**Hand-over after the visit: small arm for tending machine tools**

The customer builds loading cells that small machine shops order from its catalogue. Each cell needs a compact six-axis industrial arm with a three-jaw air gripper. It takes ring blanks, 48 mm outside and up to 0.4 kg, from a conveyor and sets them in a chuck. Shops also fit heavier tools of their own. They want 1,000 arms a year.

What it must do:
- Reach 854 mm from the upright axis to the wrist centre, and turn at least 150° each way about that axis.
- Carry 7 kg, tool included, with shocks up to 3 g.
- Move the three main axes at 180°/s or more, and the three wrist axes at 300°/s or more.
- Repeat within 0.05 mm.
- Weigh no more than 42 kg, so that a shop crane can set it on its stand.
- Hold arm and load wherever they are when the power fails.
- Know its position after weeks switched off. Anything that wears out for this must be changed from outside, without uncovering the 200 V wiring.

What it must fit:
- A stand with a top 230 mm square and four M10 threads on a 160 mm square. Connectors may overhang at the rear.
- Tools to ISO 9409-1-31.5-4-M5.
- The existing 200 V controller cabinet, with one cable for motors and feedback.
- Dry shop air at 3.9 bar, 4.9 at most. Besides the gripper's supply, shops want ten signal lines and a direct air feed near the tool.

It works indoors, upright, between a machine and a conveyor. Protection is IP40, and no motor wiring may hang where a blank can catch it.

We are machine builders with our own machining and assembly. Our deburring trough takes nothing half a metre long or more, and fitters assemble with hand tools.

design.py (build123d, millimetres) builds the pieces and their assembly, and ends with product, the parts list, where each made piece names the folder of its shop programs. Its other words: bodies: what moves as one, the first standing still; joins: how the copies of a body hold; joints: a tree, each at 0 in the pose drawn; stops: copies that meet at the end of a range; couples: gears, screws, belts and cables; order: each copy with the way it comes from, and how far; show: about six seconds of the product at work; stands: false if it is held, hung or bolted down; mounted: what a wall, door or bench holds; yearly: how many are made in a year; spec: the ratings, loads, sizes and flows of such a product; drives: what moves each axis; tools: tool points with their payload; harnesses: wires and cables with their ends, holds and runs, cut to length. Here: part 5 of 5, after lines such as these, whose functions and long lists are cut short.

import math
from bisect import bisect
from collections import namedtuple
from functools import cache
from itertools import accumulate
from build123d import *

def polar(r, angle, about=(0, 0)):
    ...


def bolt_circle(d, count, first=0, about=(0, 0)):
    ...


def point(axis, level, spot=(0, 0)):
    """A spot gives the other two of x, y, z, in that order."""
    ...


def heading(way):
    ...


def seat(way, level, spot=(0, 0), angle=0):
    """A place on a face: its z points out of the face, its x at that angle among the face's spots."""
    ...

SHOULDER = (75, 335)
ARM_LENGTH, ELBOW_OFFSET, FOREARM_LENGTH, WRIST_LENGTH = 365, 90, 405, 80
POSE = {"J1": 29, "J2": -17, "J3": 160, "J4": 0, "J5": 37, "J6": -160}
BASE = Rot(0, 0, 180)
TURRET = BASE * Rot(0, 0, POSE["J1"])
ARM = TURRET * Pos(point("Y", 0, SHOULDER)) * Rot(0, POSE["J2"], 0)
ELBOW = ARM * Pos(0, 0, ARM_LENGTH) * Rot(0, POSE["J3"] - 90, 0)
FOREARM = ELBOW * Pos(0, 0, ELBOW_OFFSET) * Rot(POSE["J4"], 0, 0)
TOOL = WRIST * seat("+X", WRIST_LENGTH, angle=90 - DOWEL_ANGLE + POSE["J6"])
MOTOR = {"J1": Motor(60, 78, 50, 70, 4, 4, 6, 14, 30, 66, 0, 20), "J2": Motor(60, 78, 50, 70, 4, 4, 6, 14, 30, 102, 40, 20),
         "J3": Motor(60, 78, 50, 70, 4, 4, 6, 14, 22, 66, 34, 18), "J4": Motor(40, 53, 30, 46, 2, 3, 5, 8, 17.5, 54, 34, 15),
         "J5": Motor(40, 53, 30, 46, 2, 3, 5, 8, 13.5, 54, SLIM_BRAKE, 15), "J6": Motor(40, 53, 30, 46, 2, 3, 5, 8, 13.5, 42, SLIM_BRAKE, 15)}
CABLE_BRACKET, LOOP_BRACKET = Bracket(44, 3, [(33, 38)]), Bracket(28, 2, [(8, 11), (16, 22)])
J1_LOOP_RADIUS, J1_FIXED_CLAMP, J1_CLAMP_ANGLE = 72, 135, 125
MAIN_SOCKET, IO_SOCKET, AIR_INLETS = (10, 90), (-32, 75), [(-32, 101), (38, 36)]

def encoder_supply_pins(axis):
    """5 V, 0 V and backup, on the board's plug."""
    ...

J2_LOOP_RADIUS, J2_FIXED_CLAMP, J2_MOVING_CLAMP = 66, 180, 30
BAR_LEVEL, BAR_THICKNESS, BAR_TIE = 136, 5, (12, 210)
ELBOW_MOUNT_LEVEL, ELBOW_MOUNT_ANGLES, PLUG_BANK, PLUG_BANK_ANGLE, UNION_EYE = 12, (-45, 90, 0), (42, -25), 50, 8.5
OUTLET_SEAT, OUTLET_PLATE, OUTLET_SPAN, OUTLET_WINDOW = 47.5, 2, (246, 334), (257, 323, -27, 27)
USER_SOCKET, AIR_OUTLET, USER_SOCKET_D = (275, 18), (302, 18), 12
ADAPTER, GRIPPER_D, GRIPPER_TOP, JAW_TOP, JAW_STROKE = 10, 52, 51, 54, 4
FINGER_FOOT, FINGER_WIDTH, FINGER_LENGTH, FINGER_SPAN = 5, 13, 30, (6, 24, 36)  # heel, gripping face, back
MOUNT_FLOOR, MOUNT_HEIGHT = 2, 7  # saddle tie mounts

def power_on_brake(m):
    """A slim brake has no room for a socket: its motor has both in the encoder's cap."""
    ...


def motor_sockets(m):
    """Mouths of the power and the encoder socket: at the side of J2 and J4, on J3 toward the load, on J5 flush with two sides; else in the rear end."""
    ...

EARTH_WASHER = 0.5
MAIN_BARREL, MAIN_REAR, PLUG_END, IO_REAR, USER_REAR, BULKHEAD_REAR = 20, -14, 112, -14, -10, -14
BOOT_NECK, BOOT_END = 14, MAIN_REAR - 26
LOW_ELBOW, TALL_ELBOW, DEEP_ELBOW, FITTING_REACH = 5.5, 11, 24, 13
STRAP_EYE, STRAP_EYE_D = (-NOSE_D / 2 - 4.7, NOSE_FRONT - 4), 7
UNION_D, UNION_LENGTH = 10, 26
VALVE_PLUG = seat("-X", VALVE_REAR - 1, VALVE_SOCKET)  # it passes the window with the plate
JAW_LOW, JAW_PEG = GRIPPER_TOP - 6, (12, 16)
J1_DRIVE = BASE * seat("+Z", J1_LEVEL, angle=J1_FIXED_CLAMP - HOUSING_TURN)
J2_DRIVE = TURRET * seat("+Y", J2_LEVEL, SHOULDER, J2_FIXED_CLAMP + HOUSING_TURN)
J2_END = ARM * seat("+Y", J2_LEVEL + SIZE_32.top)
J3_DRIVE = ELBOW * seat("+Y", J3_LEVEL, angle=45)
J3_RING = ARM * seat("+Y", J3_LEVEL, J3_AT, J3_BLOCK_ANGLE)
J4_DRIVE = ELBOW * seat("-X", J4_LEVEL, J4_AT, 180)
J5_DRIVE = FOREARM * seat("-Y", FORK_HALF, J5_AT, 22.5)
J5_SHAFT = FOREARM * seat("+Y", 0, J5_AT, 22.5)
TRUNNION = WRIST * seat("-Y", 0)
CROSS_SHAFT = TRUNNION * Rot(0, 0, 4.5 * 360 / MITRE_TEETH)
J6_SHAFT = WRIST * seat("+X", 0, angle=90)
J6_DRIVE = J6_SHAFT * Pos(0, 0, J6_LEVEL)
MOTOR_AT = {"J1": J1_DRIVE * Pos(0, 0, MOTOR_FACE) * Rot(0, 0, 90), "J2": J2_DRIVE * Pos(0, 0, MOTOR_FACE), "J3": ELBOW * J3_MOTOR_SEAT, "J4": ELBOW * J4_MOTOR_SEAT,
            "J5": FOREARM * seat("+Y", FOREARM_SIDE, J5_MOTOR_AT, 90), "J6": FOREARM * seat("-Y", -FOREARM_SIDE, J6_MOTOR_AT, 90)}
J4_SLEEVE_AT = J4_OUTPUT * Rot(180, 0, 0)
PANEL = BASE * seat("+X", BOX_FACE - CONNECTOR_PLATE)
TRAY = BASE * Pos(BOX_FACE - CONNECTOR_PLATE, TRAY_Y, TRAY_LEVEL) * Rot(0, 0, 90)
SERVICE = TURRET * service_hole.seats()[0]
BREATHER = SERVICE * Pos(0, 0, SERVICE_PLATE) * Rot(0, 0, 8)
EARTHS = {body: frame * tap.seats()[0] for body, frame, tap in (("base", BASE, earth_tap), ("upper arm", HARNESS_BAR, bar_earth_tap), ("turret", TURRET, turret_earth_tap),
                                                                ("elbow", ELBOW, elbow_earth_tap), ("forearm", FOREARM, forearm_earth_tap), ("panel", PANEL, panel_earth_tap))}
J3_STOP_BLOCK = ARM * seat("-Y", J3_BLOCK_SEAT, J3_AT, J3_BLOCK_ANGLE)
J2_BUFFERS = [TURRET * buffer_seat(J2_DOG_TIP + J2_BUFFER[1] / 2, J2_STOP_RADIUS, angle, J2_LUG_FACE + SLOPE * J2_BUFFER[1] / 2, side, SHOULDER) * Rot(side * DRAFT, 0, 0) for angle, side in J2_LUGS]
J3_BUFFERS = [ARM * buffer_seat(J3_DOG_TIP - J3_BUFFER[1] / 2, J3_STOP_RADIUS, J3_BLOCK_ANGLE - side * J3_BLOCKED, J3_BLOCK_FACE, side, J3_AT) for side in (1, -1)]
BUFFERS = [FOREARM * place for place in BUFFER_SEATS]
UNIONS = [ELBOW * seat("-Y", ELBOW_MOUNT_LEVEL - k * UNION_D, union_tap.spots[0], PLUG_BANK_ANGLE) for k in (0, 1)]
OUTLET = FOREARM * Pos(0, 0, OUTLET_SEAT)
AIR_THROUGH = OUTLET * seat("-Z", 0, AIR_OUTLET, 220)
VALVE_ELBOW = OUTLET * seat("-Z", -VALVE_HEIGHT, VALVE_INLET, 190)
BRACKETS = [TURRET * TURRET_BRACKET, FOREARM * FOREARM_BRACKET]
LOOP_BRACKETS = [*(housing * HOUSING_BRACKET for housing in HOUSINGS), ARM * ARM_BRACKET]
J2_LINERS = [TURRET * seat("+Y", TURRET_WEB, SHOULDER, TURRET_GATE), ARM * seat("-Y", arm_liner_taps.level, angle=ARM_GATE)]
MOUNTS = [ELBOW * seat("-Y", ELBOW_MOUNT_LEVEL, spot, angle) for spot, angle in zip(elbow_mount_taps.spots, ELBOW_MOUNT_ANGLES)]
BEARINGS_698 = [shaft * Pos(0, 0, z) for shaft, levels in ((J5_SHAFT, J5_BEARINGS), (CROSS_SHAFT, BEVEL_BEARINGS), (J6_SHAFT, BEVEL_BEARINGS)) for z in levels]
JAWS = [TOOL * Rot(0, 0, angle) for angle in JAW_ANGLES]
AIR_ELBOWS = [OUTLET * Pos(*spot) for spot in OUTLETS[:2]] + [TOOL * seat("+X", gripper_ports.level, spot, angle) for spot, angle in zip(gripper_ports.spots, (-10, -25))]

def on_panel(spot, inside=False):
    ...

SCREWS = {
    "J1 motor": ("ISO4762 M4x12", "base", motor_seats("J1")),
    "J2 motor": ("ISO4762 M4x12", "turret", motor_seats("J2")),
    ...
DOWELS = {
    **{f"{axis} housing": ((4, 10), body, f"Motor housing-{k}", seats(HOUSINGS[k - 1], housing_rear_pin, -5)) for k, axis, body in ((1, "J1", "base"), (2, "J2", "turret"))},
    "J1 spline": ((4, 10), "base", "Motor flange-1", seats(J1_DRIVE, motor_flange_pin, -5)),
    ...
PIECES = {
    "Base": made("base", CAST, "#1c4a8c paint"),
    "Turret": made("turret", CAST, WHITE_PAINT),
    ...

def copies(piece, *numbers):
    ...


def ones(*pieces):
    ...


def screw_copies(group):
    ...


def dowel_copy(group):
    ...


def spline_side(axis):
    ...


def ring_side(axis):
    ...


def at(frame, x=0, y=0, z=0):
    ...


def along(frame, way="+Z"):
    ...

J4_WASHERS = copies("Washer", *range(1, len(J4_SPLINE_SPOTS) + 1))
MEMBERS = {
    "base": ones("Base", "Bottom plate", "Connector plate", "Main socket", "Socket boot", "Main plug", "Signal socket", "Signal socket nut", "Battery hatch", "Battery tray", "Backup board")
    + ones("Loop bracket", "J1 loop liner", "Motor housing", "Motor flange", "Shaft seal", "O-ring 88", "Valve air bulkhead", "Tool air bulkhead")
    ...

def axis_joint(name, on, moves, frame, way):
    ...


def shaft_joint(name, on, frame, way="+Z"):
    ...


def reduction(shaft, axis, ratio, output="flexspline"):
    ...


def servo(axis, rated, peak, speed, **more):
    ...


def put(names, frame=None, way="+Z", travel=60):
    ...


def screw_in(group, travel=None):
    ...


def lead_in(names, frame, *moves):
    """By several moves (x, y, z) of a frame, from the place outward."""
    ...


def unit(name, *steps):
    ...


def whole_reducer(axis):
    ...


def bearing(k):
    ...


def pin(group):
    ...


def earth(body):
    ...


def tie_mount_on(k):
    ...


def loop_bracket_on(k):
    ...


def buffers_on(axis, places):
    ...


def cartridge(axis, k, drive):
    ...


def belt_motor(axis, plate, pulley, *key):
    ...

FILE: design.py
def geared_shaft(name, k, frame):
    return unit(name, put(f"Bevel shaft-{k}"), put(bearing(2 * k + 1), frame, "-Z"), put(bearing(2 * k + 2), frame), put(f"Gear shim-{k}", frame, "-Z"), put(f"Mitre gear-{k}", frame, "-Z"), screw_in(f"{name} gear"))


def belt_on(axis):  # an endless belt is looped over its pulleys while the motor is still loose, then tensioned in the slots
    return {"put": ones(f"{axis} belt"), "in_place": "wound"}


# Both rolling loops are formed and tied in the open, round their motor housings, before these go into turret and base.
ORDER = [
    put("Base-1"), screw_in("J1 stop"), *earth("base"), put("J1 loop liner-1", BASE, travel=140), screw_in("base liner"),
    cartridge("J1", 1, J1_DRIVE), cartridge("J2", 2, J2_DRIVE),
    unit("J3 stop", put("J3 stop block-1"), *buffers_on("J3", J3_BUFFERS)),
    unit("upper arm", put("Upper arm-1"), pin("J2 ring"), pin("J3 ring"), lead_in(["Harness bar-1"], ARM, (0, -37, 0), (0, 0, -224), (0, -70, 0)), screw_in("harness bar"), *earth("upper arm"),
         put(whole_reducer("J3"), J3_RING, "-Z"), screw_in("J3 ring"), put("@J3 stop", J3_STOP_BLOCK), screw_in("J3 stop block"),
         put("J3 pulley-1", J3_RING, "-Z"), screw_in("J3 pulley"), put("J3 cable sleeve-1", J3_RING, travel=150), screw_in("J3 sleeve"),
         *loop_bracket_on(3), put("J2 loop liner-2", J2_LINERS[1], travel=100), screw_in("upper arm liner"),
         put("@J2 cartridge", J2_DRIVE, travel=260), put("End plate-1", J2_END), screw_in("J2 ring"), put("Sealing cap-1", J2_END), *loop_bracket_on(2)),
    unit("turret", put("Turret-1"), pin("J1 ring"), *buffers_on("J2", J2_BUFFERS), *earth("turret"), put("J2 loop liner-1", J2_LINERS[0], travel=140), screw_in("turret liner"),
         put("@J1 cartridge", TURRET, "-Z"), screw_in("J1 ring"), put("Cable bracket-1", TURRET, "-Z"), screw_in("turret bracket"), *loop_bracket_on(1),
         put("Service plate-1", SERVICE), screw_in("service plate"), put("Breather elbow-1", SERVICE), put("@upper arm", J2_DRIVE, travel=220), screw_in("J2 housing")),
    put("@turret", BASE, travel=150), screw_in("J1 housing"),
    belt_motor("J3", "J3 motor plate-1", "J3 motor pulley-1", put("Key-1", MOTOR_AT["J3"], "+X", 20)), belt_motor("J4", "J4 motor bracket-1", "Motor pulley-1"),
    unit("J4 reducer", put(whole_reducer("J4")), put("J4 cable sleeve-1", J4_SLEEVE_AT, travel=80), screw_in("J4 sleeve"), put("J4 pulley-1", J4_DRIVE), screw_in("J4 pulley")),
    unit("elbow", put("Elbow housing-1"), pin("J3 spline"), pin("J4 ring"), *tie_mount_on(1), *tie_mount_on(2), *tie_mount_on(3), *earth("elbow"),
         put("Valve air union-1", UNIONS[0]), put("Tool air union-1", UNIONS[1]), screw_in("unions"), put("Port plug-1", ELBOW, "+Y")),
    put("@elbow", ELBOW, "-Y"), screw_in("J3 spline"), put("@J4 reducer", ELBOW, "+X"), screw_in("J4 ring"), put("@J3 motor", ELBOW, "-Y", 110), belt_on("J3"), screw_in("J3 motor plate", 140),
    put("@J4 motor", ELBOW, "-Y", 80), belt_on("J4"), screw_in("J4 motor bracket", 60),
    unit("forearm", put("Forearm-1"), pin("J4 spline"), *earth("forearm")), put("@forearm", FOREARM, "+X"), put(J4_WASHERS, FOREARM, "+X", 240), screw_in("J4 spline", 240),
    put("Wrist buffer-1", BUFFERS[0], travel=20), screw_in("buffer 1"), put("Wrist buffer-2", BUFFERS[1], travel=20), screw_in("buffer 2"),
    geared_shaft("cross shaft", 1, CROSS_SHAFT), geared_shaft("J6 input", 2, J6_SHAFT),
    unit("trunnion", put("Trunnion-1"), put("@cross shaft", TRUNNION), put("Circlip-2", TRUNNION), put("O-ring 24-1", TRUNNION, "-Z")),
    unit("J5 shaft", put("J5 input shaft-1"), put(bearing(1), J5_SHAFT, "-Z"), put(bearing(2), J5_SHAFT)),
    unit("J5 input", put("J5 bearing cap-1"), put("@J5 shaft", J5_SHAFT, "-Z"), put("Circlip-1", J5_SHAFT, "-Z"), put("J5 wave generator-1", J5_SHAFT, "-Z"), screw_in("J5 wave generator")),
    unit("J6 reducer", put(ones("J6 circular spline", "J6 flexspline")), pin("tool flange")), unit("tool flange", put("Tool flange-1"), put("Diamond pin 5x10-1", TOOL)),  # both pins are pressed in over an anvil
    unit("wrist", put("Wrist housing-1"), pin("J5 ring"), screw_in("wrist fill"), screw_in("wrist drain"), put("@J6 input", J6_SHAFT), put("Circlip-3", J6_SHAFT), put("O-ring 40-1", J6_SHAFT),
         put("J6 wave generator-1", J6_SHAFT), screw_in("J6 wave generator"), put("@J6 reducer", J6_SHAFT),
         put("Wrist nose-1", J6_SHAFT), screw_in("nose"), put("@tool flange", TOOL), screw_in("tool flange"),
         put("O-ring 66-1", J5_SHAFT), put(spline_side("J5") + ring_side("J5"), J5_SHAFT), screw_in("J5 ring"), put("O-ring 44-1", J5_SHAFT)),
    lead_in(["@wrist"], FOREARM, (0, -1, 0), (120, 0, 0)), put("@J5 input", J5_SHAFT), screw_in("J5 cap"), put("@trunnion", TRUNNION), screw_in("trunnion"),
    put(ones("Bearing 6805 inner", "Bearing 6805 outer"), TRUNNION), put("Trunnion cap-1", TRUNNION), screw_in("trunnion cap"),
    put("Wrist pulley-1", J5_SHAFT), screw_in("J5 pulley"), put("Wrist pulley-2", TRUNNION), screw_in("J6 pulley"),
    put("Cable bracket-2", FOREARM, "+Y"), screw_in("forearm bracket"),
    belt_motor("J5", "Wrist motor plate-1", "Motor pulley-2"), belt_motor("J6", "J6 motor plate-1", "Motor pulley-3"),
    put("@J5 motor", MOTOR_AT["J5"], travel=90), belt_on("J5"), screw_in("J5 motor plate"), put("@J6 motor", MOTOR_AT["J6"], travel=90), belt_on("J6"), screw_in("J6 motor plate"),
    unit("valves", put("Outlet plate-1"), put("User socket-1", OUTLET, "-Z"), put("Panel nut-4", OUTLET), put("Valve manifold-1", OUTLET, "-Z"), screw_in("valves"),
         put("Valve elbow-1", VALVE_ELBOW), put("Elbow bulkhead-1", AIR_THROUGH), put("Panel nut-3", OUTLET), put(copies("Outlet elbow", 1, 2), OUTLET), put(copies("Outlet plug", 1, 2, 3, 4), OUTLET)),
    put("@valves", OUTLET), screw_in("outlet plate"),
    unit("battery tray", put("Battery tray-1"), put(copies("Standoff", 1, 2, 3, 4), TRAY, "-Z"), put("Battery hatch-1", PANEL, "-Z"), screw_in("tray"), put("Backup board-1", TRAY), screw_in("board")),
    unit("connector plate", put("Connector plate-1"), put(ones("Signal socket", "Valve air bulkhead", "Tool air bulkhead"), PANEL, "-Z"), put(["Signal socket nut-1", "Panel nut-1", "Panel nut-2"], PANEL),
         put("Main socket-1", PANEL, "-Z"), screw_in("main socket"), *earth("panel"), put("Socket boot-1", PANEL)),
    put("@connector plate", PANEL, "-Z", 100), screw_in("connector plate"), put("@battery tray", PANEL, "-Z", 120), screw_in("hatch"),
    put("Bottom plate-1", BASE, "-Z"), screw_in("bottom plate"), put("Turret cover-1", TURRET, "-Y"), screw_in("turret cover"), put("Arm cover-1", ARM, "-X", 200), screw_in("arm cover", 200),
    put("Shoulder cap-1", ARM, "+Y"), screw_in("shoulder cap"), screw_in("shoulder cap foot"), put("Elbow cap-1", ARM, "+Y"), screw_in("elbow cap"),
    put("Elbow cover-1", ELBOW, "-Y", 80), screw_in("elbow cover"), put("Forearm cover-1", FOREARM, "+Y"), screw_in("left cover"), put("Forearm cover-2", FOREARM, "-Y"), screw_in("right cover"),
    put("Hose strap-1", TOOL), put("Gripper adapter-1", TOOL), screw_in("adapter"), put(["Gripper body-1", *copies("Gripper jaw", 1, 2, 3)], TOOL), screw_in("gripper"),
    put(copies("Gripper elbow", 1, 2), TOOL, "+X"), put(copies("Finger", 1, 2, 3), TOOL), *(screw_in(f"finger {k}") for k in (1, 2, 3)),
    put("Main plug-1", PANEL, "-Z"),
]

# ---------------------------------------------------------------- wiring
# The controller's cabinet holds the six amplifiers, the supplies and the stop circuit. Its two contactors cut motor and brake power and short the windings,
# so J1 stops, and the spring brakes of J2 to J6 close. All rails come through the main socket:
#   200 V three-phase, one amplifier a motor: J1 and J3 2.8 A, J2 4 A, J4 and J5 0.9 A, J6 0.6 A;
#     each amplifier is fused, trips on overload, and limits the peak to 7.5, 7.5, 4, 1.6, 2 and 2.1 A
#   24 V, 0.3 A from a brake output for each of J2 to J6, on a pair of its own to the motor's power plug
#   5 V, 0.5 A to the backup board, which feeds each encoder with 5 V and 3.6 V backup; each encoder answers its amplifier on a twisted RS-485 pair
# The signal socket brings 24 V, 20 mA from six hand outputs to the valves, and ten user lines of 0.5 A to the forearm's socket.
# Each motor has four single 600 V leads, twisted together. The encoders' pairs are screened cables as far as the upper arm (J2's: the turret), where their jackets end;
# through J3 and J4 they go on as twisted wires with their drains, which have a pin at both ends.
# Each casting or plate that holds 200 V has its own earth wire and screw, all under 0.08 ohm.
# All that moves lies loose and greased, with no sleeve, so each lead bends by itself; the stiffest, the hose of 6, needs a radius of 30.
# In J3 and J4 the wires twist on the axis alone, 1300 degrees a metre each way at most, of the 2000 that the thickest bears. Both are laid untwisted at mid range.
# The hoses pass the elbow's and the forearm's ties by, and are free to roll over their whole length, with a coil in the elbow.
# Service: the cells come out on their own hatch, with power on; the connector plate stays shut, and a boot covers the main socket's cups.
# Spare loops in the forearm, and the hoses' coil, let the outlet plate lift 70 mm with its valves.
# The two harnesses part at a bank of plugs and unions under the elbow cover, between the J3 and J4 belts: either belt passes over the open ends.
# J1's motor is changed with its cartridge, the turret lifted off; the other five come out from under their covers.
MOTOR_LEADS = {"J1": (22, 2.8), "J2": (18, 4), "J3": (22, 2.8), "J4": (26, 0.9), "J5": (26, 0.9), "J6": (26, 0.6)}  # AWG, amps
COLOURS = ["brown", "red", "orange", "yellow", "green", "blue", "violet", "grey", "white", "black"]
USER_LINES, VALVE_LINES = [f"USER {k}" for k in range(1, 11)], ["VALVES +24V"] + [f"VALVE {k}{side}" for k in (1, 2, 3) for side in "AB"]
AIR_LINES = ("Valve", "Tool")
BANK_PLUGS = {"bank power": ("Micro-Fit 2x7", -13), "bank encoder": ("DF11 12", -21), "bank signals": ("DF11 18", -28)}  # kind and level
BANK_PINS, BANK_EARTH = {"J5": {"power": 1, "encoder": 1}, "J6": {"power": 8, "encoder": 7}}, 7  # each axis' first pins
BUNDLE = {"J1": 20, "J2": 14.5, "J3": 8.5, "J4": 8}  # across, where it is padded and tied
J1_TURN, J2_TURN = 25 + POSE["J1"] / 2, -50 - POSE["J2"] / 2  # where each rolling loop turns back


def led(frame, *points):
    return [at(frame, *p) for p in points]


def plug(copy, kind, mouth):
    return {"on": copy, "by": kind, "at": at(mouth), "out": along(mouth), "row": along(mouth, "+X"), "fitted_in_place": True, "keyed": "by its length and a numbered sleeve"}


def solder_cups(copy, face, rear, *rings):
    spots = [spot for d, count in rings for spot in bolt_circle(d, count)]
    return {"on": copy, "by": "solder", "at": at(face, z=rear), "out": along(face, "-Z"), "pins": {str(k): at(face, *spot, rear) for k, spot in enumerate(spots, 1)}}


def fitting(copy, frame, spot, way):
    return {"on": copy, "by": "fitting", "at": at(frame, *spot), "out": along(frame, way)}


def elbow_end(copy, frame, height):
    return fitting(copy, frame, (FITTING_REACH, 0, height), "+X")


def earth_ring(body, out):
    return {"on": f"Earth lock washer-{list(EARTHS).index(body) + 1}", "by": "ring M4", "at": at(EARTHS[body], z=EARTH_WASHER), "out": out, "row": along(EARTHS[body])}


def breakout(frame, spot, way):
    return {"at": at(frame, *spot), "along": along(frame, way)}


def rolling_loop(frame, axis, about, r, fixed, turn, moving, ties):
    """Round the axis from the fixed clamp, over in a U, and back round to the moving clamp."""
    levels = [(frame.inverse() * Pos(tie["at"])).position.dot(heading(axis)) for tie in ties]
    half, middle = (levels[1] - levels[0]) / 2, sum(levels) / 2
    out, back = ([turn + (end - turn) * k / n for k in range(n)] for end in (fixed, moving) for n in [math.ceil((end - turn) / 30)])
    over = [(turn - math.degrees(half * math.sin(t) / r), middle - half * math.cos(t)) for t in (k * math.pi / 4 for k in (1, 2, 3))]
    return led(frame, *(point(axis, level, polar(r, angle, about)) for angle, level in [(a, levels[0]) for a in out[::-1]] + over + [(a, levels[1]) for a in back]))


def mount_tie(k, axis):
    return {"tie": f"Tie mount-{k}", **breakout(MOUNTS[k - 1], (0, 0, MOUNT_HEIGHT + BUNDLE[axis] / 2), "+X")}


def end_bridge(size):
    return (size.windows[-1][1] + size.rise) / 2


def bracket_tie(k, axis):
    return {"tie": f"Cable bracket-{k}", **breakout(BRACKETS[k - 1], (0, BUNDLE[axis] / 2, end_bridge(CABLE_BRACKET)), "-X")}


def housing_tie(k, way):
    return {"tie": f"Loop bracket-{k}", **breakout(LOOP_BRACKETS[k - 1], (0, BUNDLE[f"J{k}"] / 2, end_bridge(LOOP_BRACKET)), way)}


def shoulder_tie():
    """Inside the angle, on the bridge between its windows."""
    (_, low), (high, _) = LOOP_BRACKET.windows
    return {"tie": "Loop bracket-3", **breakout(LOOP_BRACKETS[2], (0, -LOOP_BRACKET.thickness - BUNDLE["J2"] / 2, (low + high) / 2), "-X")}


def after(screws, places):
    """Ends or holds that are made once those screws are in."""
    return {name: place | {"after": screw_copies(screws)[-1]} for name, place in places.items()}


def motor_plugs(*axes):
    ends = {}
    for axis in axes:
        power, data = (MOTOR_AT[axis] * mouth for mouth in motor_sockets(MOTOR[axis]))
        ends[f"{axis} power"] = plug(f"{axis} brake-1" if power_on_brake(MOTOR[axis]) else f"{axis} encoder-1", "Micro-Fit 2x3" if MOTOR[axis].brake else "Micro-Fit 2x2", power)
        ends[f"{axis} encoder"] = plug(f"{axis} encoder-1", "JST GH 7", data)
    return ends


def bank_ends(way, other):
    """One side of the bank in the elbow; its wires leave that way."""
    places = {name: ELBOW * seat("-Y", level, PLUG_BANK, PLUG_BANK_ANGLE) for name, (_, level) in BANK_PLUGS.items()}
    return {name: {"by": BANK_PLUGS[name][0], "mates": f"{other}.{name}", "body": "elbow", "at": at(place), "out": along(place, way), "row": along(place, "+Y"), "fitted_in_place": True}
            for name, place in places.items()}


def union_end(k, way):
    return fitting(f"{AIR_LINES[k - 1]} air union-1", UNIONS[k - 1], (heading(way).X * UNION_LENGTH / 2, UNION_EYE, UNION_D / 2), way)


def arm_end(axis, kind):
    """The plug, and its first pin, at which the arm's harness hands over an axis' power or encoder lines."""
    return (f"bank {kind}", BANK_PINS[axis][kind]) if axis in BANK_PINS else (f"{axis} {kind}", 1)


def motor_leads(axis, start, end):
    """Between two ends, each with its first pin."""
    gauge, amps = MOTOR_LEADS[axis]
    leads = [*((f"{axis} {phase}", colour, amps) for phase, colour in zip("UVW", ("red", "white", "blue"))), ("PE", "green-yellow", 0)]
    return [[net, f"{start[0]}.{start[1] + k}", f"{end[0]}.{end[1] + k}", f"AWG{gauge} twisted flex PTFE 600 V {colour}", load] for k, (net, colour, load) in enumerate(leads)]


def brake_leads(axis, start, end):
    """On the two pins that follow the motor's."""
    return [[f"{axis} BRAKE{pole}", f"{start[0]}.{start[1] + k}", f"{end[0]}.{end[1] + k}", "AWG26 flex PTFE yellow", 0.3] for k, pole in enumerate("+-", 4) if MOTOR[axis].brake]


def data_cores(axis, first, last):
    return [[f"{axis} {net}", str(first + k), str(last + k), colour, amps] for k, (net, colour, amps) in enumerate((("DATA+", "blue", 0.02), ("DATA-", "white", 0.02), ("SCREEN", "grey", 0)))]


def data_cable(axis, start, end):
    return {"kind": "3x0.08 screened twisted robot cable", "d": 3.5, "from": start[0], "to": end[0], "cores": data_cores(axis, start[1], end[1])}


def data_wires(axis, start, end):
    return [[net, f"{start[0]}.{a}", f"{end[0]}.{b}", f"AWG28 twisted flex PTFE {colour}", amps] for net, a, b, colour, amps in data_cores(axis, start[1], end[1])]


def encoder_supply(starts, end, first):
    """On the three pins that follow the data cable's."""
    return [[net, start, f"{end}.{first + k}", f"AWG28 flex PTFE {colour}", 0.08] for k, (net, start, colour) in enumerate(zip(("+5V", "GND", "VBAT"), starts, ("red", "black", "orange")), 3)]


def signal_wires(start, ends):
    return [[net, f"{start}.{k}", end, f"AWG28 flex PTFE {COLOURS[(k - 1) % 10]}", 0.5 if net in USER_LINES else 0.06] for k, (net, end) in enumerate(zip(USER_LINES + VALVE_LINES, ends), 1)]


def pins_of(end, lines):
    return [f"{end}.{k}" for k in range(1, len(lines) + 1)]


def hose(d, start, end):
    return {"kind": {4: "PU hose 4x2.5", 6: "PU hose 6x4"}[d], "d": d, "from": start, "to": end}


def arm_harness():
    ends = {**after("main socket", {"main": solder_cups("Main socket-1", on_panel(MAIN_SOCKET), MAIN_REAR, (34, 24), (25, 18), (16, 12), (8, 6))}),
            "signals": solder_cups("Signal socket-1", on_panel(IO_SOCKET), IO_REAR, (15, 12), (8, 7)),
            "board": {"board": "Backup board-1", "ref": "J1"},
            **{f"air {k}": fitting(f"{line} air bulkhead-1", on_panel(AIR_INLETS[k - 1]), (0, 0, BULKHEAD_REAR), "-Z") for k, line in enumerate(AIR_LINES, 1)},
            "panel earth": earth_ring("panel", along(BASE, "-Y")), "upper arm earth": earth_ring("upper arm", along(ARM, (-0.2, 0, -1))),
            "J2 fork": {"by": "strip", "body": "turret", **breakout(TURRET, (18, -41, 280), (1, -0.2, 0.7))},
            "jackets": {"by": "strip", "body": "upper arm", **breakout(ARM, (13, 119, 172), (-0.05, 0.3, 1))},
            **after("J2 housing", {"turret earth": earth_ring("turret", along(TURRET, (0.35, 0, -1))), **motor_plugs("J2")}),
            **after("J1 housing", {"base earth": earth_ring("base", along(BASE, (-1, 0.7, 0))), **motor_plugs("J1")}),
            **after("J4 motor bracket", {"elbow earth": earth_ring("elbow", along(ELBOW, (-1, 0, -0.9))), **motor_plugs("J3", "J4"), **bank_ends("-X", "Forearm"),
                                         "union 1": union_end(1, "-X"), "union 2": union_end(2, "-X")})}
    wires = [["PE", f"main.{k}", end, f"AWG{gauge} flex PTFE green-yellow"] for k, (end, gauge) in enumerate(
        (("base earth.1", 16), ("panel earth.1", 18), ("turret earth.1", 18), ("upper arm earth.1", 20), ("elbow earth.1", 20), (f"bank power.{BANK_EARTH}", 18)), 1)]
    cables = [hose(4, "air 1", "union 1"), hose(6, "air 2", "union 2")]

    def free_pin():
        return 1 + sum(wire[1].startswith("main") for wire in wires) + sum(len(cable.get("cores", ())) for cable in cables)

    for axis in MOTOR:
        power = ("main", free_pin()), arm_end(axis, "power")
        wires += motor_leads(axis, *power) + brake_leads(axis, *power)
    cables.append(data_cable("J1", ("main", free_pin()), arm_end("J1", "encoder")))
    for axis, stripped in (("J2", ("J2 fork", 1)), *((f"J{3 + k}", ("jackets", 3 * k + 1)) for k in range(4))):
        cables.append(data_cable(axis, ("main", free_pin()), stripped))
        wires += data_wires(axis, stripped, arm_end(axis, "encoder"))
    for axis in MOTOR:
        wires += encoder_supply([f"board.{k}" for k in encoder_supply_pins(axis)], *arm_end(axis, "encoder"))
    wires += [[net, f"main.{free_pin() + k}", f"board.{k + 1}", f"AWG24 flex PTFE {colour}", 0.5] for k, (net, colour) in enumerate((("+5V", "red"), ("GND", "black")))]
    wires += signal_wires("signals", pins_of("bank signals", USER_LINES + VALVE_LINES))

    holds = {"boot": {"by": "Socket boot-1", **breakout(on_panel(MAIN_SOCKET), (0, 0, BOOT_END + 3), "-Z")},
             "J2 moving": shoulder_tie(), "arm tie": {"tie": "Harness bar-1", **breakout(ARM, point("Y", BAR_LEVEL - BAR_THICKNESS - 6, BAR_TIE), "+Z")},
             **after("loop bracket 2", {"J2 fixed": housing_tie(2, "-X")}), **after("J2 housing", {"J1 moving": bracket_tie(1, "J1"), "J1 fixed": housing_tie(1, "+X")}),
             **after("J4 motor bracket", {"elbow tie": mount_tie(1, "J3")}),
             "panel fork": breakout(BASE, (-80, 0, 90), (0.7, -0.7, 0)), "air fork": breakout(BASE, (-63, -31, 97), (0.35, -0.65, 0.7)),
             "web fork": breakout(BASE, (-70, 14, 116), (0.2, 0.7, -0.7)), "J1 fork": breakout(BASE, (-40, 12, 57), (1, -0.3, 0)),
             "turret fork": breakout(TURRET, (-36, -8, 264), (1, 0, 0.45)),
             "elbow fork": breakout(ELBOW, (-4, -12, -51), (1, -0.3, 0)), "hose fork": breakout(ELBOW, (-5, 1, -56), "+X"), "motor fork": breakout(ELBOW, (40, -39, -2), (0.2, 0, 1))}
    j1_loop = rolling_loop(BASE, "Z", (0, 0), J1_LOOP_RADIUS, J1_FIXED_CLAMP, J1_TURN, J1_CLAMP_ANGLE + POSE["J1"], (holds["J1 fixed"], holds["J1 moving"]))
    j2_loop = rolling_loop(TURRET, "Y", SHOULDER, J2_LOOP_RADIUS, J2_FIXED_CLAMP, J2_TURN, J2_MOVING_CLAMP - POSE["J2"], (holds["J2 fixed"], holds["J2 moving"]))

    def through_j3(z):
        return led(ARM, (4, 130 + z, 300), (0, 134 + z, 342), *((0, y, ARM_LENGTH + z) for y in (104, 60, 8)))

    runs = [["main", 22, "boot", 27, "panel fork", 38, "air fork", 104, *led(BASE, (-59, -39, 118), (-64, -27, 137), (-71, -4, 134)), "web fork", 47, "J1 fixed"],
            ["signals", 66, *led(BASE, (-108, -22, 75), (-97, 0, 78)), "panel fork"], ["panel earth", 80, *led(BASE, (-122, 14, 58), (-102, 10, 70)), "panel fork"],
            ["board", 150, *led(BASE, (-52, -18, 55), (-72, -38, 56), (-98, -34, 57), (-108, -10, 58), (-98, 8, 70)), "panel fork"],
            ["air 1", 72, *led(BASE, (-100, -26, 96), (-80, -22, 90)), "air fork"], ["air 2", 128, *led(BASE, (-100, 34, 46), (-82, 8, 64), (-72, -16, 78)), "air fork"],
            ["web fork", 125, *led(BASE, (-70, 22, 88), (-66, -6, 60), (-60, -38, 64)), "base earth"],
            ["web fork", 92, *led(BASE, (-70, 30, 90), (-66, 24, 64)), "J1 fork", 52, "J1 power"], ["J1 fork", 54, "J1 encoder"],
            ["J1 fixed", 395, *j1_loop, "J1 moving"],
            ["J1 moving", 155, *led(TURRET, (-61, 41, 193), (-80, 18, 208), (-85, 1, 232), (-72, -7, 253)), "turret fork", 96, "J2 fixed"],
            ["turret fork", 70, *led(TURRET, (-14, -32, 268)), "J2 fork", 35, "J2 power"], ["J2 fork", 65, *led(TURRET, (37, -54, 308)), "J2 encoder"], ["J2 fork", 35, "turret earth"],
            ["J2 fixed", 490, *j2_loop, "J2 moving"],
            {"via": ["J2 moving", 156, *led(ARM, (35, 91, 80), (18, 105, 135)), "jackets", 39, "arm tie"], "cover": "braid"},
            ["arm tie", 62, *led(ARM, (20, 124, 190), (35, 127, 191)), "upper arm earth"],
            ["arm tie", 440, *through_j3(-5), *led(ELBOW, (0, -22, 0), (-12, -38, 2), (-32, -36, 0), (-46, -16, -14)), "elbow tie", 40, "elbow fork"],
            ["arm tie", 490, *through_j3(4), *led(ELBOW, (-2, -20, 10), (-22, -41, 26), (-50, -36, 14), (-54, -20, -20), (-34, -6, -50)), "hose fork"], *(["hose fork", 46, f"union {k}"] for k in (1, 2)),
            *(["elbow fork", length, end] for end, length in (("bank power", 50), ("bank encoder", 60), ("bank signals", 60))),
            ["elbow fork", 80, *led(ELBOW, (18, -30, -34)), "motor fork", 65, *led(ELBOW, (38, -42, 30)), "J3 power"], ["motor fork", 90, *led(ELBOW, (30, -44, 30), (20, -64, 40)), "J3 encoder"],
            ["motor fork", 80, "J4 power"], ["motor fork", 70, "J4 encoder"], ["elbow fork", 140, *led(ELBOW, (30, 16, -40), (66, 14, -6)), "elbow earth"]]
    return {"name": "Arm", "after": screw_copies("upper arm liner")[-1], "ends": ends, "holds": holds, "runs": runs, "wires": wires, "cables": cables}

def forearm_harness():
    ends = {**bank_ends("+X", "Arm"), **motor_plugs(*BANK_PINS), "earth": earth_ring("forearm", along(FOREARM, "-X")),
            "user": solder_cups("User socket-1", OUTLET * Pos(*USER_SOCKET, OUTLET_PLATE), USER_REAR, (7.5, 9), (3, 3)),
            "valves": plug("Valve manifold-1", "JST GH 7", OUTLET * VALVE_PLUG)}
    wires = [["PE", f"bank power.{BANK_EARTH}", "earth.1", "AWG18 flex PTFE green-yellow"], *signal_wires("bank signals", pins_of("user", USER_LINES) + pins_of("valves", VALVE_LINES))]
    for axis, first in BANK_PINS.items():
        power = arm_end(axis, "power"), (f"{axis} power", 1)
        wires += motor_leads(axis, *power) + brake_leads(axis, *power) + data_wires(axis, arm_end(axis, "encoder"), (f"{axis} encoder", 1))
        wires += encoder_supply([f"bank encoder.{first['encoder'] + k}" for k in (3, 4, 5)], f"{axis} encoder", 1)
    holds = {"bank tie": mount_tie(2, "J4"), "axis tie": mount_tie(3, "J4"), "forearm tie": bracket_tie(2, "J4"), "forearm fork": breakout(FOREARM, (275, 1, 16), "+X")}
    runs = [*([end, length, "bank tie"] for end, length in (("bank power", 58), ("bank encoder", 65), ("bank signals", 70))),
            ["bank tie", 72, *led(ELBOW, (66, 2, 60), (68, 2, 82)), "axis tie", 185, *led(ELBOW, (175, 0, ELBOW_OFFSET - 2), (232, 0, ELBOW_OFFSET - 2)), "forearm tie", 16, "forearm fork"],
            ["forearm fork", 115, *led(FOREARM, (283, 14, 15), (277, 27, 24), (262, 29, 30), (249, 24, 31), (249, 14, 29), (262, 13, 27)), "user"],
            ["forearm fork", 100, *led(FOREARM, (283, -12, 11), (272, -25, 10), (254, -26, 13), (248, -21, 25), (256, -17, 33)), "valves"],
            ["forearm fork", 58, *led(FOREARM, (283, 20, 20), (282, 35, 28)), "earth"],
            ["forearm fork", 58, *led(FOREARM, (286, -14, 15), (284, -30, 13)), "J5 power"], ["forearm fork", 80, *led(FOREARM, (292, -22, 20), (313, -34, 28)), "J5 encoder"],
            *(["forearm fork", length, *led(FOREARM, (285, 22, 13), (283, 46, 7)), f"J6 {end}"] for end, length in (("power", 82), ("encoder", 92)))]
    return {"name": "Forearm", "after": "@J6 motor", "ends": ends, "holds": holds, "runs": runs, "wires": wires}


def forearm_hose(k, end, shift, beside):
    """From its union up behind the elbow's ties, round a coil over them, through J4, and past the forearm's tie at that spot."""
    coil = [(74, -6, 12), (68, -9, 68), (66, -2, 118), (78, 24, 129), (100, 34, 122), (124, 31, 106), (145, 18, 96)]
    way = led(ELBOW, *((x + shift, y, z) for x, y, z in coil), *((x, -1, ELBOW_OFFSET - shift) for x in (172, 232))) + led(FOREARM, (264, *beside))
    return {"name": f"{AIR_LINES[k - 1]} hose", "after": "@J6 motor", "ends": {"union": union_end(k, "+X"), "plate": end}, "runs": [["union", 420, *way, "plate"]], "cables": [hose(4, "union", "plate")]}


def gripper_hoses():
    """Tied together in a loop over the wrist, through the strap on its nose, and round the gripper, as J6 has wound them.
    Two valves, switched against each other, each feed one side of its piston; the other outlets are plugged."""
    holds = {"first tie": breakout(FOREARM, (326, -2.5, 59), "+X"), "strap": {"by": "Hose strap-1", **breakout(J6_SHAFT, (0, *STRAP_EYE), "-X")}}
    ends, runs = {}, [{"via": ["first tie", 272, *led(FOREARM, (355, -1, 61), (410, 8, 77), (472, 20, 52), (494, 30, 0)), "strap"], "cover": "ties"}]
    for k, wound in enumerate((350, 355), 1):
        ends |= {f"valve {k}": elbow_end(f"Outlet elbow-{k}", AIR_ELBOWS[k - 1], TALL_ELBOW), f"gripper {k}": elbow_end(f"Gripper elbow-{k}", AIR_ELBOWS[k + 1], LOW_ELBOW)}
        runs += [[f"valve {k}", 22, "first tie"], ["strap", wound, *led(TOOL, *((*polar(52, -angle), 12 * k - 30 + angle / 11) for angle in range(120, 320, 38))), f"gripper {k}"]]
    return {"name": "Gripper hoses", "ends": ends, "holds": holds, "runs": runs, "cables": [{"kind": "clear PU hose 4x2.5", "d": 4, "from": f"valve {k}", "to": f"gripper {k}"} for k in (1, 2)]}


HARNESSES = [
    arm_harness(),
    forearm_harness(),
    forearm_hose(2, elbow_end("Elbow bulkhead-1", AIR_THROUGH, DEEP_ELBOW), -3, (-5, 18)),
    forearm_hose(1, elbow_end("Valve elbow-1", VALVE_ELBOW, LOW_ELBOW), 3, (-11, 11)),
    {"name": "Robot cable", "runs": [["plug", 150, "controller"]], "cables": [{"kind": "screened motor and encoder cable", "d": 20, "from": "plug", "to": "controller", "amps": 4}],
     "ends": {"plug": {"on": "Main socket-1", "drawn": "Main plug-1", "by": "M40", "at": at(on_panel(MAIN_SOCKET), z=PLUG_END), "out": along(BASE, "-X")},
              "controller": {"by": "open", "at": at(on_panel(MAIN_SOCKET), z=PLUG_END + 150), "out": along(BASE, "+X")}}},
    {"name": "Breather tube", "runs": [["turret", 124, *led(TURRET, (12, 133, 225), (20, 150, 208), (18, 152, 170)), "air"]], "cables": [{"kind": "white PU hose 6x4", "d": 6, "from": "turret", "to": "air"}],
     "ends": {"turret": elbow_end("Breather elbow-1", BREATHER, TALL_ELBOW), "air": {"by": "open", "body": "turret", "at": at(TURRET, 12, 155, 129), "out": along(TURRET)}}},
    gripper_hoses(),
]


def jaws(opening):
    return {f"jaw {k}": opening for k in (1, 2, 3)}


def pose(j1, j2, j3, j4, j5, j6):
    return {axis: angle - POSE[axis] for axis, angle in zip(POSE, (j1, j2, j3, j4, j5, j6))}


product = {
    "name": "Compact six-axis industrial robot, 854 mm reach, with three-jaw gripper",
    "yearly": 1000,
    "pieces": PIECES,
    "bodies": {body: members + [name for group in SCREWS if SCREWS[group][1] == body for name in screw_copies(group)]
               + [dowel_copy(group) for group in DOWELS if DOWELS[group][1] == body] for body, members in MEMBERS.items()},
    "joins": [*([f"Standoff-{k}", "Battery tray-1", "press"] for k in (1, 2, 3, 4)),  # self-clinching; their serrated heads aren't drawn
              ["Sealing cap-1", "End plate-1", "press"], *([f"Shaft seal-{k}", f"Motor flange-{k}", "press"] for k in (1, 2)),
              *([f"Bearing 698 inner-{k}", shaft, "press"] for k, shaft in enumerate(["J5 input shaft-1"] * 2 + ["Bevel shaft-1"] * 2 + ["Bevel shaft-2"] * 2, 1)),
              *([f"Bearing 698 outer-{k}", bore, "glue"] for k, bore in enumerate(["J5 bearing cap-1"] * 2 + ["Trunnion-1"] * 2 + ["Wrist housing-1"] * 2, 1)),  # retaining compound, between shoulder and circlip
              *([f"Circlip-{k}", bore, "snap"] for k, bore in enumerate(ones("J5 bearing cap", "Trunnion", "Wrist housing"), 1)),
              ["Bearing 6805 inner-1", "Trunnion-1", "press"], ["Bearing 6805 outer-1", "Trunnion cap-1", "glue"],  # the ring finds its place in the cap before the compound sets
              *([dowel_copy(group), host, "press"] for group, (_, _, host, _) in DOWELS.items()),
              *([f"{axis} buffer-{k}", host, "glue"] for axis, host in (("J2", "Turret-1"), ("J3", "J3 stop block-1")) for k in (1, 2)), ["Socket boot-1", "Main socket-1", "glue"],
              ["Diamond pin 5x10-1", "Tool flange-1", "press"], ["Port plug-1", "Elbow housing-1", "press"], ["Hose strap-1", "Wrist nose-1", "tie"]],
    "joints": [axis_joint("J1", "base", "turret", J1_DRIVE, "+Z"), axis_joint("J2", "turret", "upper arm", J2_DRIVE, "+Z"), axis_joint("J3", "upper arm", "elbow", J3_DRIVE, "+Z"),
               axis_joint("J4", "elbow", "forearm", J4_DRIVE, "-Z"), axis_joint("J5", "forearm", "wrist", J5_DRIVE, "-Z"), axis_joint("J6", "wrist", "flange", J6_DRIVE, "+Z"),
               *(shaft_joint(f"{axis} rotor", on, MOTOR_AT[axis]) for axis, on in zip(MOTOR, ("base", "turret", "elbow", "elbow", "forearm", "forearm"))),
               shaft_joint("J3 input", "elbow", J3_DRIVE), shaft_joint("J4 input", "elbow", J4_DRIVE, "-Z"), shaft_joint("J5 input", "forearm", BEARINGS_698[0]),
               shaft_joint("J6 cross shaft", "wrist", BEARINGS_698[2]), shaft_joint("J6 input", "wrist", BEARINGS_698[4]),
               *({"name": f"jaw {k}", "type": "slide", "on": "flange", "moves": f"jaw {k}", "at": at(jaw, 15, 0, JAW_LOW), "axis": along(jaw, "+X"), "range": [-JAW_STROKE / 2, JAW_STROKE / 2]} for k, jaw in enumerate(JAWS, 1))],
    # The ranges are the controller's. Past them, J1's lug meets its stop screw at 171 degrees, the dogs of J2 and J3 meet their buffers at J2_STOPS and J3_STOPS,
    # and the wrist's nose meets a buffer at 121 degrees. J4 and J6 go further than a turn, and end by the controller alone.
    "stops": [{"joint": f"jaw {k}", "at": end * JAW_STROKE / 2, "between": [f"Gripper jaw-{k}", "Gripper body-1"]} for k in (1, 2, 3) for end in (-1, 1)],
    "couples": [reduction("J1 rotor", "J1", -100), reduction("J2 rotor", "J2", -120), reduction("J3 input", "J3", 100, "circular spline"),
                reduction("J4 input", "J4", 81, "circular spline"), reduction("J5 input", "J5", -80), reduction("J6 input", "J6", -50),
                {"follows": "J6 cross shaft", "drive": "J6 input", "ratio": -1, "between": copies("Mitre gear", 1, 2)},
                {"follows": "J3 rotor", "drive": "J3 input", "between": ones("J3 motor pulley", "J3 pulley"), "belt": "J3 belt-1"},
                {"follows": "J4 rotor", "drive": "J4 input", "between": ["Motor pulley-1", "J4 pulley-1"], "belt": "J4 belt-1"},
                {"follows": "J5 rotor", "drive": "J5 input", "between": ["Motor pulley-2", "Wrist pulley-1"], "belt": "J5 belt-1"},
                {"follows": "J6 rotor", "drive": "J6 cross shaft", "between": ["Motor pulley-3", "Wrist pulley-2"], "belt": "J6 belt-1"}],  # this motor also turns one to one with J5, which only its drive's "with" says
    # Rated: the motor's rated torque x the ratio x 0.75 (0.65 in the small reducers); J3's and J6's are their reducers' limits.
    # Peak: the controller's limit; J5 and J6 reach it only in a stop, and keep to 29 and 12 N m in a cycle. Jaws: at 3.9 and 4.9 bar.
    "drives": [servo("J1", 95, 250, 200), servo("J2", 170, 320, 180), servo("J3", 87, 150, 200), servo("J4", 23, 40, 300), servo("J5", 16, 35, 300), servo("J6", 4.8, 18, 480, **{"with": "J5"}),
               *({"joint": f"jaw {k}", "by": ["Gripper body-1", f"Gripper jaw-{k}"], "rated": 58, "peak": 72, "speed": 40} for k in (1, 2, 3))],
    # The payload is the arm's, tool included. The gripper holds by friction, and is for ring blanks of 0.4 kg at most.
    "tools": [{"on": "Tool flange-1", "at": at(TOOL, z=JAW_TOP + FINGER_LENGTH / 2), "payload_kg": 7}],
    "harnesses": HARNESSES,
    "order": ORDER,
    "show": [{"move": pose(85, 35, 110, 0, 35, -180) | jaws(2), "seconds": 1.2}, {"move": pose(85, 48, 112, 0, 20, -180), "seconds": 0.5}, {"move": jaws(-2), "seconds": 0.3},
             {"move": pose(60, -10, 130, 0, 60, -90), "seconds": 0.9}, {"move": pose(-20, 30, 75, 90, -75, 45), "seconds": 1.4}, {"move": jaws(2), "seconds": 0.3},
             {"move": pose(*POSE.values()) | jaws(0), "seconds": 1.4}],
    "stands": False,
    "mounted": ["Base-1"],
    "spec": {"grams": 36600, "volts": 200, "ip": 40, "mates": [["Tool flange-1", "PCD 31.5"], ["Base-1", "holes 160"]],  # 36 kg, and 0.6 kg of gripper and plug
             "loads": [{"on": "Tool flange-1", "newtons": 210, "way": [0, 0, -1], "at": at(TOOL)}],  # 7 kg at 3 g
             "flows": [{"of": "air", "bar": 4.9, "in": at(on_panel(AIR_INLETS[1]), z=7), "out": at(AIR_THROUGH, z=-9)}]},
}
